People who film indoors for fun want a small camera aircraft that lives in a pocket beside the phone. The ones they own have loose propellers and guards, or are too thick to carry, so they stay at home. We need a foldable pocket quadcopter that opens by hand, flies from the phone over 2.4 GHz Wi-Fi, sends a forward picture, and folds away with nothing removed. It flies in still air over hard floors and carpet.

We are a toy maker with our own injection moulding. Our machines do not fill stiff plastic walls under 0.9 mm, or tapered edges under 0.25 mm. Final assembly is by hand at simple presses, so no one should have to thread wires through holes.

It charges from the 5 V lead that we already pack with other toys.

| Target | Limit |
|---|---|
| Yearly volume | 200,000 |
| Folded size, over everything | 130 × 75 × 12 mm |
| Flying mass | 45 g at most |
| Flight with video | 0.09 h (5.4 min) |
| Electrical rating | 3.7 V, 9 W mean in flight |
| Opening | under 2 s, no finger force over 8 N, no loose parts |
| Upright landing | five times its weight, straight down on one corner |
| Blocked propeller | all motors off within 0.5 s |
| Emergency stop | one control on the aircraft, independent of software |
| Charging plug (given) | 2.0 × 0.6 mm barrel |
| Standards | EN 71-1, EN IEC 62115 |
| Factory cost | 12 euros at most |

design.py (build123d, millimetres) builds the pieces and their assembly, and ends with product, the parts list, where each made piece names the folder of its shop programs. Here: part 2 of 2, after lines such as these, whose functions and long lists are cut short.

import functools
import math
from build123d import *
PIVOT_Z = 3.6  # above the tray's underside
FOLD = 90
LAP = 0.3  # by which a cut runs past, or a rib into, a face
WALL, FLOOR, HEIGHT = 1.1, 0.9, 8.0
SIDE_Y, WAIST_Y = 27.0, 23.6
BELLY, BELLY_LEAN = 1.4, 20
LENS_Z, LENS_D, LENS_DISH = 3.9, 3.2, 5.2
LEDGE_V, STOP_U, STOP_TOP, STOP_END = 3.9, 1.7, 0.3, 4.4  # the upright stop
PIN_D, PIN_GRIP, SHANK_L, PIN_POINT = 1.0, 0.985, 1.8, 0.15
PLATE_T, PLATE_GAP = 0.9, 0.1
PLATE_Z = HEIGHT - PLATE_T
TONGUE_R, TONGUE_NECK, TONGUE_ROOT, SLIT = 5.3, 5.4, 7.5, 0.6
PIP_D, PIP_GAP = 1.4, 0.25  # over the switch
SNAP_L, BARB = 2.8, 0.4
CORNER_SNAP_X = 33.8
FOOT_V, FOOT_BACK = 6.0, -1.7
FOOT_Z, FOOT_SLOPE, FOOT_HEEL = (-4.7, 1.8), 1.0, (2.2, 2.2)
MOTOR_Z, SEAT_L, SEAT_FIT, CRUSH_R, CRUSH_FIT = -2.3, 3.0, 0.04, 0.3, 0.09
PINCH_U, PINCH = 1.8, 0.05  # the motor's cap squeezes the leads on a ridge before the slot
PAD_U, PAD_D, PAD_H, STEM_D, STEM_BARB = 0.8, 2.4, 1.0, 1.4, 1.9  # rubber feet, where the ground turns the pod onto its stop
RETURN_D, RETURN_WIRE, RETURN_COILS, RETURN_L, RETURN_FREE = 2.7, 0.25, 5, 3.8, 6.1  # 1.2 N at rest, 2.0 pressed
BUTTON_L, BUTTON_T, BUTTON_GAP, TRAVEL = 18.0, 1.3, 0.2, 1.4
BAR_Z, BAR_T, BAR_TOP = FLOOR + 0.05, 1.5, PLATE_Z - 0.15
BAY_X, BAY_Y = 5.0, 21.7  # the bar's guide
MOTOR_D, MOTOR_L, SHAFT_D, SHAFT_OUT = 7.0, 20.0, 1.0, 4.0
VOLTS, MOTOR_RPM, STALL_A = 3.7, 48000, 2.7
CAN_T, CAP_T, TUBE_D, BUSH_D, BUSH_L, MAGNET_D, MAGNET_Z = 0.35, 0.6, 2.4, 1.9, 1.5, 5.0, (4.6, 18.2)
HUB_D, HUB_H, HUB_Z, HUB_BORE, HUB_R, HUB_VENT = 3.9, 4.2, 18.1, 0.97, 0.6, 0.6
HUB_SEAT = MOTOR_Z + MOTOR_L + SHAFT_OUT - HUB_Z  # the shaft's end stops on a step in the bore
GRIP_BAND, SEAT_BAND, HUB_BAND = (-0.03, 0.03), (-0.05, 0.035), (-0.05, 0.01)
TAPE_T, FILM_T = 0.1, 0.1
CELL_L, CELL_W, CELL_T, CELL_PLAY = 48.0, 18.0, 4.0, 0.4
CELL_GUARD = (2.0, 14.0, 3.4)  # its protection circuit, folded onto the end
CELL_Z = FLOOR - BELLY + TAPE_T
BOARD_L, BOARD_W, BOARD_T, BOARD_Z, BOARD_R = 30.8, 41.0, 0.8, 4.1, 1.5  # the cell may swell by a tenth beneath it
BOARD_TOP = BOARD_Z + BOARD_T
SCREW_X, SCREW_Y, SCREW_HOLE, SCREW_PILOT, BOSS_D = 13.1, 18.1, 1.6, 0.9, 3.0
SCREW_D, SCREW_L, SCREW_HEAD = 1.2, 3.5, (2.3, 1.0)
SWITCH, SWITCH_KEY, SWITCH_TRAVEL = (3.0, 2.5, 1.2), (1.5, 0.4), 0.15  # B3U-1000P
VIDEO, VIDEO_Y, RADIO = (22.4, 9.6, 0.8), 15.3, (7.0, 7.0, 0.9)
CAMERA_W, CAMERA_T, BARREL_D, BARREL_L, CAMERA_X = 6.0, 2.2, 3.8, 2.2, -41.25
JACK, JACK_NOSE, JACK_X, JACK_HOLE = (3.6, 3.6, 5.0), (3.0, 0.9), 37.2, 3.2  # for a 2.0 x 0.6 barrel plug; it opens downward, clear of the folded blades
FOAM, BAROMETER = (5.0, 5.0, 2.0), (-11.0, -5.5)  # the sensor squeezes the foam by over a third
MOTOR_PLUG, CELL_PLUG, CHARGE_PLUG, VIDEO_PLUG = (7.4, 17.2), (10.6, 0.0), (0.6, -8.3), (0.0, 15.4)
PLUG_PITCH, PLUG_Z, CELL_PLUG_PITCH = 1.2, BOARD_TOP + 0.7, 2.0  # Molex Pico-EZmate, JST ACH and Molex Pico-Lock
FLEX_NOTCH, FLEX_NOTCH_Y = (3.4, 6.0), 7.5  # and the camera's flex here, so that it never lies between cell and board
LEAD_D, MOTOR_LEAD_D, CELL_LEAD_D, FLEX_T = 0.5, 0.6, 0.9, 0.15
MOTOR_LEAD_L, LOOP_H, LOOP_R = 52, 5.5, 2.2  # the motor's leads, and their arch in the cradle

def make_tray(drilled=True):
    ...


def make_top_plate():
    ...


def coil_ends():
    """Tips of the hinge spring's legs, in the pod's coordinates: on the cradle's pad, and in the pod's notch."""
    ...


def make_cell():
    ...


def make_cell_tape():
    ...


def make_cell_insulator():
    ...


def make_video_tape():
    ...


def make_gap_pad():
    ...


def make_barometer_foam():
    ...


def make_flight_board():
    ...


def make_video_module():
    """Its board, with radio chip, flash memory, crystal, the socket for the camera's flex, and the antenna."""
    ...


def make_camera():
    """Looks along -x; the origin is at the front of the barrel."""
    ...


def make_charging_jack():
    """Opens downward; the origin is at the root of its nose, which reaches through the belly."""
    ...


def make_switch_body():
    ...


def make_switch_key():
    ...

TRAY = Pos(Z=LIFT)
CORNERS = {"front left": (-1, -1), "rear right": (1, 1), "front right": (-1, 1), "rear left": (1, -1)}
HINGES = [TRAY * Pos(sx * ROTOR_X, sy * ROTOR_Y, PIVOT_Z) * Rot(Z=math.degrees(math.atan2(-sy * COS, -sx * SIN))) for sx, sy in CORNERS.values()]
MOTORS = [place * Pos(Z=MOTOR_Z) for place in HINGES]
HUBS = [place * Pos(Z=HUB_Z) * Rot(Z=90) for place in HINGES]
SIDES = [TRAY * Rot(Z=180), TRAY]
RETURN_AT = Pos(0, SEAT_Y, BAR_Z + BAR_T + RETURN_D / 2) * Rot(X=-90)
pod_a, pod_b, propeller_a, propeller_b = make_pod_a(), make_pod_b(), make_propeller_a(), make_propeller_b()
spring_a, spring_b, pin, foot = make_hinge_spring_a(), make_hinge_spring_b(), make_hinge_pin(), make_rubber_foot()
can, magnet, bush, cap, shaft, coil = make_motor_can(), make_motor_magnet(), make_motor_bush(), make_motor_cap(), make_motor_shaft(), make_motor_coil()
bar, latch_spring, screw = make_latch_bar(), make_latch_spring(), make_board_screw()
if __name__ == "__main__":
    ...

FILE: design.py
    assembly = Compound(children=[
        TRAY * make_tray(),  # Tray-1
        TRAY * make_top_plate(),  # Top plate-1
        *[place * bar for place in SIDES],  # Latch bar
        *[place * RETURN_AT * latch_spring for place in SIDES],  # Latch spring
        *[place * pod_a for place in HINGES[:2]],  # Pod A
        *[place * pod_b for place in HINGES[2:]],  # Pod B
        *[place * spring_a for place in HINGES[:2]],  # Hinge spring A
        *[place * spring_b for place in HINGES[2:]],  # Hinge spring B
        *[place * Rot(X=turn) * Pos(Z=FOOT_V - SHANK_L) * pin for place in HINGES for turn in (-90, 90)],  # Hinge pin
        *[place * Pos(PAD_U, 0, FOOT_Z[0]) * foot for place in HINGES],  # Rubber foot
        *[place * can for place in MOTORS],  # Motor can
        *[place * magnet for place in MOTORS],  # Motor magnet
        *[place * Pos(Z=z) * bush for place in MOTORS for z in (MAGNET_Z[0], MOTOR_L - BUSH_L)],  # Motor bush
        *[place * cap for place in MOTORS],  # Motor brush cap
        *[place * shaft for place in MOTORS],  # Motor shaft
        *[place * coil for place in MOTORS],  # Motor coil
        *[place * propeller_a for place in HUBS[:2]],  # Propeller A
        *[place * propeller_b for place in HUBS[2:]],  # Propeller B
        TRAY * Pos(Z=CELL_Z - TAPE_T) * make_cell_tape(),  # Cell tape-1
        TRAY * Pos(Z=CELL_Z) * make_cell(),  # Cell-1
        TRAY * Pos(Z=CELL_Z + CELL_T) * make_cell_insulator(),  # Cell insulator-1
        TRAY * Pos(0, VIDEO_Y, FLOOR) * make_video_tape(),  # Video tape-1
        TRAY * Pos(0, VIDEO_Y, FLOOR + TAPE_T) * make_video_module(),  # Video module-1
        TRAY * Pos(0, VIDEO_Y, FLOOR + TAPE_T + VIDEO[2] + RADIO[2]) * make_gap_pad(),  # Gap pad-1
        TRAY * Pos(CAMERA_X, 0, LENS_Z) * make_camera(),  # Camera-1
        TRAY * Pos(JACK_X, 0, FLOOR - BELLY) * make_charging_jack(),  # Charging jack-1
        TRAY * Pos(Z=BOARD_Z) * make_flight_board(),  # Flight board-1
        TRAY * Pos(Z=BOARD_TOP) * make_switch_body(),  # Power switch-1
        TRAY * Pos(Z=BOARD_TOP + SWITCH[2] - 0.4) * make_switch_key(),  # Power switch key-1
        *[TRAY * Pos(sx * SCREW_X, sy * SCREW_Y, BOARD_TOP) * screw for sx, sy in CORNERS.values()],  # Board screw
        TRAY * Pos(*BAROMETER, PLATE_Z - FOAM[2]) * make_barometer_foam(),  # Barometer foam-1
    ])

    def point(place, *local):
        return [round(c, 3) for c in (place * Pos(*local)).position]

    def way(place, *local):
        return [round(c, 4) for c in ((place * Pos(*local)).position - place.position).normalized()]

    def handed(piece, k):
        return f"{piece} {'AB'[k // 2]}-{k % 2 + 1}"

    def motor_parts(k):
        return [f"Motor {part}-{k + 1}" for part in ("can", "magnet", "brush cap", "shaft", "coil")] + [f"Motor bush-{2 * k + n}" for n in (1, 2)]

    UP, ARMS = [0, 0, 1], list(enumerate(CORNERS))
    HAND = [1, 1, -1, -1]  # which way the pod's y runs along v
    RELEASE = ["release left", "release right"]
    PRESS = round(math.degrees((PIP_GAP + SWITCH_TRAVEL) / (TONGUE_ROOT + PIP_D / 2)), 1)
    BAR_OF = [0, 1, 1, 0]
    # The leads are fine-stranded, so that the hinge spring bends them with ease. Every plug has plus on pin 1, so the motors come in two hands.
    MOTOR = (f"coreless DC motor 720, 7 x 20, 1 mm shaft, {VOLTS} V, {MOTOR_RPM} rpm, {STALL_A} A at stall, with plug and leads AWG 28 of 41 strands, {MOTOR_LEAD_L} long; "
             "two clockwise (red plus, blue minus) for pods A, two anticlockwise (white plus, black minus) for pods B")
    SWITCH_NAME = "tactile switch B3U-1000P, 12 V 50 mA"
    BLACK = "#3c3c3e plastic"

    def pod_steps(k):
        """The motor's leads slip down the open slot as the motor goes into its bore, with a drop of glue. The spring is wound onto its two seats before the pod is fitted."""
        return [{"group": f"pod {k + 1}", "steps": [
                    {"put": [handed("Pod", k)]},
                    {"put": [f"Rubber foot-{k + 1}"], "from": [0, 0, -1], "travel": 4},
                    {"put": motor_parts(k), "from": UP, "travel": 24},
                    {"put": [handed("Hinge spring", k)], "from": way(HINGES[k], 0, HAND[k], 0), "travel": 4}]},
                {"put": [f"@pod {k + 1}"], "from": UP, "travel": 14},
                *({"put": [f"Hinge pin-{2 * k + n}"], "from": way(HINGES[k], 0, side, 0), "travel": 4} for n, side in ((1, 1), (2, -1)))]

    def every_pod(angle):
        return {f"fold {name}": angle for name in CORNERS}

    def every_rotor(angle):
        return {f"rotor {name}": -HAND[k] * angle for k, name in ARMS}

    def bore(at, d, band):
        return {"at": at, "d": d, "size": list(band)}

    POD_BORES = [*(bore([0, side * (FOOT_V - SHANK_L / 2), 0], PIN_GRIP, GRIP_BAND) for side in (1, -1)), bore([0, 0, MOTOR_Z + SEAT_L / 2], MOTOR_D - SEAT_FIT, SEAT_BAND)]
    HUB_BORES = [bore([0, 0, HUB_SEAT / 2], HUB_BORE, HUB_BAND)]

    def cable(d, colour, *runs):
        """runs: a body, a place, and points in that place, each with the way that the cable runs there."""
        return {"d": d, "finish": f"{colour} plastic", "through": [[body, point(place, *p), way(place, *w)] for body, place, points in runs for p, w in points]}

    def motor_lead(k, name, side):
        """Out of the pod's slot, in a loop to the gap in the end wall, under the corner's snap and over the latch bar to its plug."""
        (sx, sy), apart = CORNERS[name], side * MOTOR_LEAD_D * 0.55
        hand = lambda points: [((u, HAND[k] * v, z), (a, HAND[k] * b, c)) for (u, v, z), (a, b, c) in points]
        corner = lambda points: [((sx * x, sy * y, z), (sx * a, sy * b, c)) for (x, y, z), (a, b, c) in points]
        x, wall, under, low = MOTOR_PLUG[0] + side * PLUG_PITCH / 2, WAIST_Y - WALL - 1, MOTOR_Z - (MOTOR_LEAD_D - PINCH) / 2, FLOOR + MOTOR_LEAD_D * 0.6
        in_pod = [((PINCH_U - LAP, apart, under), (1, 0, 0)), ((MOTOR_D / 2, apart, under), (1, 0, 0))]
        # The loop is the slack that the fold takes up.
        legs = (under + LOOP_R, under + LOOP_H - LOOP_R)
        in_cradle = [*(((5.5, apart, z), (0, 0, 1)) for z in legs), ((7.1 + apart / 2, apart - 1.3, under + LOOP_H), (1, -0.8, 0)), *(((8.7 + apart, apart - 2.6, z), (0, 0, -1)) for z in legs[::-1]),
                     ((8.7 + apart, -LEDGE_V - 1, low - PIVOT_Z), (0, -1, 0))]
        in_tray = [((CORNER_SNAP_X - SNAP_L / 2, wall - apart, low), (-1, 0, 0)), ((24, wall - apart, 3.4), (-1, 0.1, 0.25)), ((14, BAY_Y + 1.5 - apart, PLUG_Z - 0.3), (-1, 0.1, 0.1)),
                   ((x + 2.1, BAY_Y + 1.7 - apart, PLUG_Z), (-1, 0, 0)), ((x, BAY_Y - 0.4 - apart, PLUG_Z), (0, -1, 0)), ((x, MOTOR_PLUG[1] + 1.5, PLUG_Z), (0, -1, 0))]
        colour = (("red", "blue"), ("white", "black"))[k // 2][side * HAND[k] < 0]
        return cable(MOTOR_LEAD_D, colour, (f"pod {name}", HINGES[k], hand(in_pod)), ("frame", HINGES[k], hand(in_cradle)), ("frame", TRAY, corner(in_tray)))

    def cell_lead(n):
        end, y, low, high = CELL_L / 2 + CELL_GUARD[0], CELL_PLUG[1] + (n - 1.5) * CELL_PLUG_PITCH, CELL_Z + CELL_LEAD_D * 0.8, BOARD_TOP + 1
        return cable(CELL_LEAD_D, "red" if y > 0 else "black", ("frame", TRAY, [
            ((end, y, low), (1, 0, 0)), ((end + (high - low) / 2, y, (low + high) / 2), (0, 0, 1)), ((end, y, high), (-1, 0, 0)), ((CELL_PLUG[0] + 1.5, y, high), (-1, 0, 0))]))

    def jack_lead(side):
        y, over = side * PLUG_PITCH / 2, PLUG_Z + 0.7
        return cable(LEAD_D, "red" if side > 0 else "black", ("frame", TRAY, [
            ((JACK_X - JACK[0] / 2, y, FLOOR - BELLY + JACK[2] - LEAD_D), (-1, 0, 0)), ((32, y - 1.2, PLUG_Z - 0.4), (-1, -0.7, 0.5)), ((28, y - 4.8, over), (-1, -0.8, 0)),
            *(((x, CHARGE_PLUG[1] + y, z), (-1, 0, 0)) for x, z in ((20, over), (CHARGE_PLUG[0] + 6, over), (CHARGE_PLUG[0] + 1.5, PLUG_Z)))]))

    def video_lead(n, colour):
        x, y, radius = VIDEO_PLUG[0] + (1.5 - n) * PLUG_PITCH, VIDEO_Y + VIDEO[1] / 2 - 0.6, 3.4 * LEAD_D
        return cable(LEAD_D, colour, ("frame", TRAY, [
            ((x, VIDEO_PLUG[1] + 1.5, PLUG_Z), (0, 1, 0)), ((x, y - radius, PLUG_Z), (0, 1, 0)), ((x, y, PLUG_Z - radius), (0, 0, -1)), ((x, y, FLOOR + TAPE_T + VIDEO[2]), (0, 0, -1))]))

    OVER_CELL, ON_VIDEO, IN_NOTCH = BOARD_Z + BOARD_T / 2, FLOOR + TAPE_T + VIDEO[2] + 0.5, (FLEX_NOTCH[0] - BOARD_L) / 2
    CAMERA_FLEX = [((CAMERA_X + BARREL_L + CAMERA_T, 0, OVER_CELL), (1, 0, 0)), ((-24, 2.5, OVER_CELL), (1, 0.3, 0)), ((IN_NOTCH, FLEX_NOTCH_Y + 1, OVER_CELL), (0.2, 1, -0.2)),
                   ((IN_NOTCH + 0.4, 11.0, 3.1), (0.3, 1, -0.7)), ((-VIDEO[0] / 2 + 0.2, VIDEO_Y - 2.6, ON_VIDEO), (1, 0, 0))]

    product = {
        "name": "Hornet folding pocket quadcopter drone, a camera toy",
        "yearly": 200000,
        "pieces": {
            "Tray": {"folder": "tray", "material": "ABS", "finish": BLACK},
            "Top plate": {"folder": "top_plate", "material": "ABS", "finish": BLACK},
            "Latch bar": {"folder": "latch_bar", "material": "ABS", "finish": BLACK},
            "Latch spring": {"folder": "latch_spring", "material": "spring steel", "finish": "steel"},
            "Pod A": {"folder": "pod_a", "material": "ABS", "finish": BLACK},
            "Pod B": {"folder": "pod_b", "material": "ABS", "finish": BLACK},
            "Hinge spring A": {"folder": "hinge_spring_a", "material": "spring steel", "finish": "steel", "flexible": True},
            "Hinge spring B": {"folder": "hinge_spring_b", "material": "spring steel", "finish": "steel", "flexible": True},
            "Hinge pin": {"folder": "hinge_pin", "material": "cold-heading steel C10C", "finish": "blackened steel"},
            "Rubber foot": {"folder": "rubber_foot", "material": "rubber", "finish": "black rubber"},
            "Propeller A": {"folder": "propeller_a", "material": "PP", "finish": BLACK},
            "Propeller B": {"folder": "propeller_b", "material": "PP", "finish": BLACK},
            "Motor can": {"bought": MOTOR, "material": "steel", "finish": "blackened steel", "grams": 1.3},
            "Motor magnet": {"bought": MOTOR, "material": "neodymium", "finish": "nickel", "grams": 1.1},
            "Motor bush": {"bought": MOTOR, "material": "sintered bronze", "finish": "bronze", "grams": 0.02},
            "Motor brush cap": {"bought": MOTOR, "material": "PA6", "finish": "white plastic", "grams": 0.07},
            "Motor shaft": {"bought": MOTOR, "material": "steel", "finish": "steel", "grams": 0.2},
            "Motor coil": {"bought": MOTOR, "material": "copper", "finish": "copper", "grams": 0.5},
            "Cell": {"bought": "lithium-polymer pouch cell 401848, 3.7 V 0.25 Ah, 25 C, 50 C for 10 s, with protection circuit, leads and plug", "finish": "aluminium", "grams": 6.6},
            "Cell tape": {"folder": "cell_tape", "material": "PET", "finish": "white plastic"},  # both tapes are adhesive on both faces
            "Cell insulator": {"folder": "cell_insulator", "material": "PET", "finish": "#d9901a plastic"},
            "Video tape": {"folder": "video_tape", "material": "PET", "finish": "white plastic"},
            "Video module": {"bought": "Wi-Fi video module 2.4 GHz with serial link, 3.7 V 1 W", "material": "FR4", "finish": "#1d4f9c plastic", "grams": 0.9},
            "Gap pad": {"folder": "gap_pad", "material": "silicone", "finish": "grey rubber"},  # filled to conduct heat, and tacky
            "Camera": {"bought": "camera module 640 x 480 on a flex, 6 x 6, 70 degree lens", "finish": "black plastic", "grams": 0.2},
            "Charging jack": {"bought": "DC jack for a 2.0 x 0.6 barrel plug, 5 V 0.5 A, with leads", "finish": "black plastic", "grams": 0.15},
            "Flight board": {"folder": "flight_board", "material": "FR4", "finish": "green"},
            "Power switch": {"bought": SWITCH_NAME, "finish": "steel", "grams": 0.02},
            "Power switch key": {"bought": SWITCH_NAME, "finish": "black plastic", "grams": 0.002},
            "Board screw": {"bought": f"TAPPING {SCREW_D}x{SCREW_L:g}"},
            "Barometer foam": {"folder": "barometer_foam", "material": "foam", "finish": "black foam"},
        },
        "bodies": {
            "frame": ["Tray-1"],
            **{f"pod {name}": [handed("Pod", k), f"Rubber foot-{k + 1}", f"Hinge pin-{2 * k + 1}", f"Hinge pin-{2 * k + 2}", *motor_parts(k)[:3], *motor_parts(k)[5:]] for k, name in ARMS},
            **{f"propeller {name}": [handed("Propeller", k), *motor_parts(k)[3:5]] for k, name in ARMS},
            "latch left": ["Latch bar-1"],
            "latch right": ["Latch bar-2"],
            "switch key": ["Power switch key-1"],
        },
        "joins": [
            ["Top plate-1", "Tray-1", "snap"],
            *([f"Motor can-{k + 1}", handed("Pod", k), "press"] for k, _ in ARMS),  # and glued, as the sleeve is split
            *([f"Rubber foot-{k + 1}", handed("Pod", k), "snap"] for k, _ in ARMS),
            *([f"Hinge pin-{2 * k + n}", handed("Pod", k), "press"] for k, _ in ARMS for n in (1, 2)),
            *([handed("Propeller", k), f"Motor shaft-{k + 1}", "press"] for k, _ in ARMS),
            ["Cell tape-1", "Tray-1", "glue"], ["Cell-1", "Cell tape-1", "glue"], ["Cell insulator-1", "Cell-1", "glue"],
            ["Video tape-1", "Tray-1", "glue"], ["Video module-1", "Video tape-1", "glue"], ["Gap pad-1", "Video module-1", "glue"],
            ["Camera-1", "Tray-1", "glue"], ["Charging jack-1", "Tray-1", "glue"],
            ["Power switch-1", "Flight board-1", "solder"], ["Barometer foam-1", "Top plate-1", "glue"],
        ],
        "tolerances": {f"{piece} {hand}": {"features": bores} for piece, bores in (("Pod", POD_BORES), ("Propeller", HUB_BORES)) for hand in "AB"},
        "joints": [
            *({"name": name, "type": "slide", "on": "frame", "moves": body, "at": point(place, 0, SIDE_Y - WALL, BAR_Z + BAR_T), "axis": way(place, 0, -1, 0), "range": [0, TRAVEL]}
              for name, body, place in zip(RELEASE, ("latch left", "latch right"), SIDES)),
            # Each propeller is lined up with its slot before its pod is folded.
            # Only opening needs the button: in folding, the lug pushes the hook aside by its ramp
            *({"name": f"fold {name}", "type": "hinge", "on": "frame", "moves": f"pod {name}", "at": point(HINGES[k], 0, 0, 0), "axis": way(HINGES[k], 0, 1, 0), "range": [0, FOLD],
               "after": {RELEASE[BAR_OF[k]]: TRAVEL}, "lifted": True} for k, name in ARMS),
            *({"name": f"rotor {name}", "type": "hinge", "on": f"pod {name}", "moves": f"propeller {name}", "at": point(HUBS[k], 0, 0, 0), "axis": UP} for k, name in ARMS),
            {"name": "power key", "type": "slide", "on": "frame", "moves": "switch key", "at": point(TRAY, 0, 0, BOARD_TOP + SWITCH[2]), "axis": [0, 0, -1], "range": [0, SWITCH_TRAVEL]},
        ],
        "limbs": [{"name": "power tongue", "of": "Top plate-1", "box": [[-TONGUE_R - 0.3, -TONGUE_R - 0.3, BOARD_TOP + PIP_GAP], [TONGUE_ROOT, TONGUE_R + 0.3, HEIGHT + 0.1]],
                   "at": [TONGUE_ROOT, 0, PLATE_Z + PLATE_T / 2], "axis": [0, -1, 0], "range": [0, PRESS]}],
        "followers": [{"joint": "power key", "between": ["Power switch key-1", "power tongue"], "toward": -1}],
        "stops": [
            *({"joint": name, "at": at, "between": [f"Latch bar-{n + 1}", "Tray-1"]} for n, name in enumerate(RELEASE) for at in (0, TRAVEL)),
            *({"joint": f"fold {name}", "at": 0, "between": [handed("Pod", k), "Tray-1"]} for k, name in ARMS),
            *({"joint": f"fold {name}", "at": FOLD, "between": [f"Motor can-{k + 1}", "Tray-1"]} for k, name in ARMS),
        ],
        "springs": [
            *({"copy": f"Latch spring-{n + 1}", "from": ["frame", point(place * RETURN_AT, 0, 0, 0)], "to": [body, point(place * RETURN_AT, 0, 0, RETURN_L)]}
              for n, (body, place) in enumerate(zip(("latch left", "latch right"), SIDES))),
            *({"copy": handed("Hinge spring", k), **{end: [body, point(HINGES[k], tip.X, HAND[k] * tip.Y, tip.Z)] for end, body, tip in zip(("from", "to"), ("frame", f"pod {name}"), coil_ends())}} for k, name in ARMS),
        ],
        # Direct drives: speed with little load, peak at stall.
        "drives": [{"joint": f"rotor {name}", "by": [f"Motor can-{k + 1}", f"Motor shaft-{k + 1}"], "rated": 0.0007, "peak": 0.002, "speed": MOTOR_RPM * 6, "brake": False} for k, name in ARMS],
        "tools": [{"on": "Camera-1", "at": point(TRAY, CAMERA_X, 0, LENS_Z), "payload_kg": 0}],
        "balances": True,
        # Rails: VBAT from the cell, 3.7 V, 6.2 A steady and 12.5 A for 10 s, laid for 11.5 A (all motors stalled; flight takes 2.5 to 4 A);
        # VSYS behind the main switch Q5, 3.7 V 0.3 A; +2V8 from regulator U4, 0.25 A; VUSB from the jack, 5 V 0.3 A, behind fuse F1, clamp D13 and diode D11.
        # Motors front left, rear right, front right and rear left, 2.7 A each at stall: switches Q1 to Q4, plugs J2 to J5 (3 A), two leads of AWG 28 each.
        # Shunts R23 to R26 tell the controller each motor's current; it cuts all four when one stays blocked for 0.2 s, as in a folded pod.
        # Cell: J1, two contacts and two leads of AWG 24 for each pole. Video module, 0.27 A: J6 with supply and serial link. Camera: its flex to the video module.
        # Jack: J7 and charger U5, which lights the rear left lamp while it charges, and stops when thermistor RT1 over the cell is outside 4 to 44 C.
        # Gyro U2, barometer U3 and four lamps lie on the board. The stop button is the power key: it holds the controller in reset, which
        # lets the gates of Q1 to Q4 fall whatever the program does, and Q5 opens when the key is let go.
        "cables": [
            *(motor_lead(k, name, side) for k, name in ARMS for side in (1, -1)),
            *(cell_lead(n) for n in range(4)),
            *(jack_lead(side) for side in (1, -1)),
            *(video_lead(n, colour) for n, colour in enumerate(("red", "black", "white", "yellow"))),
            cable(FLEX_T, "#d9901a", ("frame", TRAY, CAMERA_FLEX)),
        ],
        "order": [
            {"put": ["Tray-1"]},
            *(step for k, _ in ARMS for step in pod_steps(k)),
            {"put": ["Latch bar-1", "Latch bar-2"], "from": UP, "travel": 10},
            {"put": ["Latch spring-1", "Latch spring-2"], "from": UP, "travel": 8},
            {"put": ["Cell tape-1", "Video tape-1", "Camera-1", "Charging jack-1"], "from": UP, "travel": 10},
            {"put": ["Cell-1", "Video module-1"], "from": UP, "travel": 10},
            {"put": ["Cell insulator-1", "Gap pad-1"], "from": UP, "travel": 6},
            {"group": "board", "steps": [{"put": ["Flight board-1"]}, {"put": ["Power switch-1", "Power switch key-1"], "from": UP, "travel": 4}]},
            {"put": ["@board"], "from": UP, "travel": 8},
            {"put": [f"Board screw-{k + 1}" for k, _ in ARMS], "from": UP, "travel": 8},
            {"group": "lid", "steps": [{"put": ["Top plate-1"]}, {"put": ["Barometer foam-1"], "from": [0, 0, -1], "travel": 6}]},
            {"put": ["@lid"], "from": UP, "travel": 22},
            {"put": [handed("Propeller", k) for k, _ in ARMS], "from": UP, "travel": 8},
        ],
        "show": [
            {"move": dict.fromkeys(RELEASE, TRAVEL), "seconds": 0.3},
            {"move": every_pod(FOLD), "seconds": 1.2},
            {"move": dict.fromkeys(RELEASE, 0), "seconds": 0.5},
            {"move": dict.fromkeys(RELEASE, TRAVEL), "seconds": 0.4},
            {"move": every_pod(0), "seconds": 0.6},
            {"move": dict.fromkeys(RELEASE, 0), "seconds": 0.2},
            {"move": {"power tongue": PRESS}, "seconds": 0.3},
            {"move": {"power tongue": 0}, "light": True, "seconds": 0.3},
            {"move": every_rotor(2160), "seconds": 2.7, "steady": True},
        ],
        "spec": {"size": [None, None, 28], "grams": 36, "volts": 3.7, "watts": 9, "run_hours": 0.09, "use": "toy"},  # watts: the mean in flight, at 25000 rpm and with video
    }
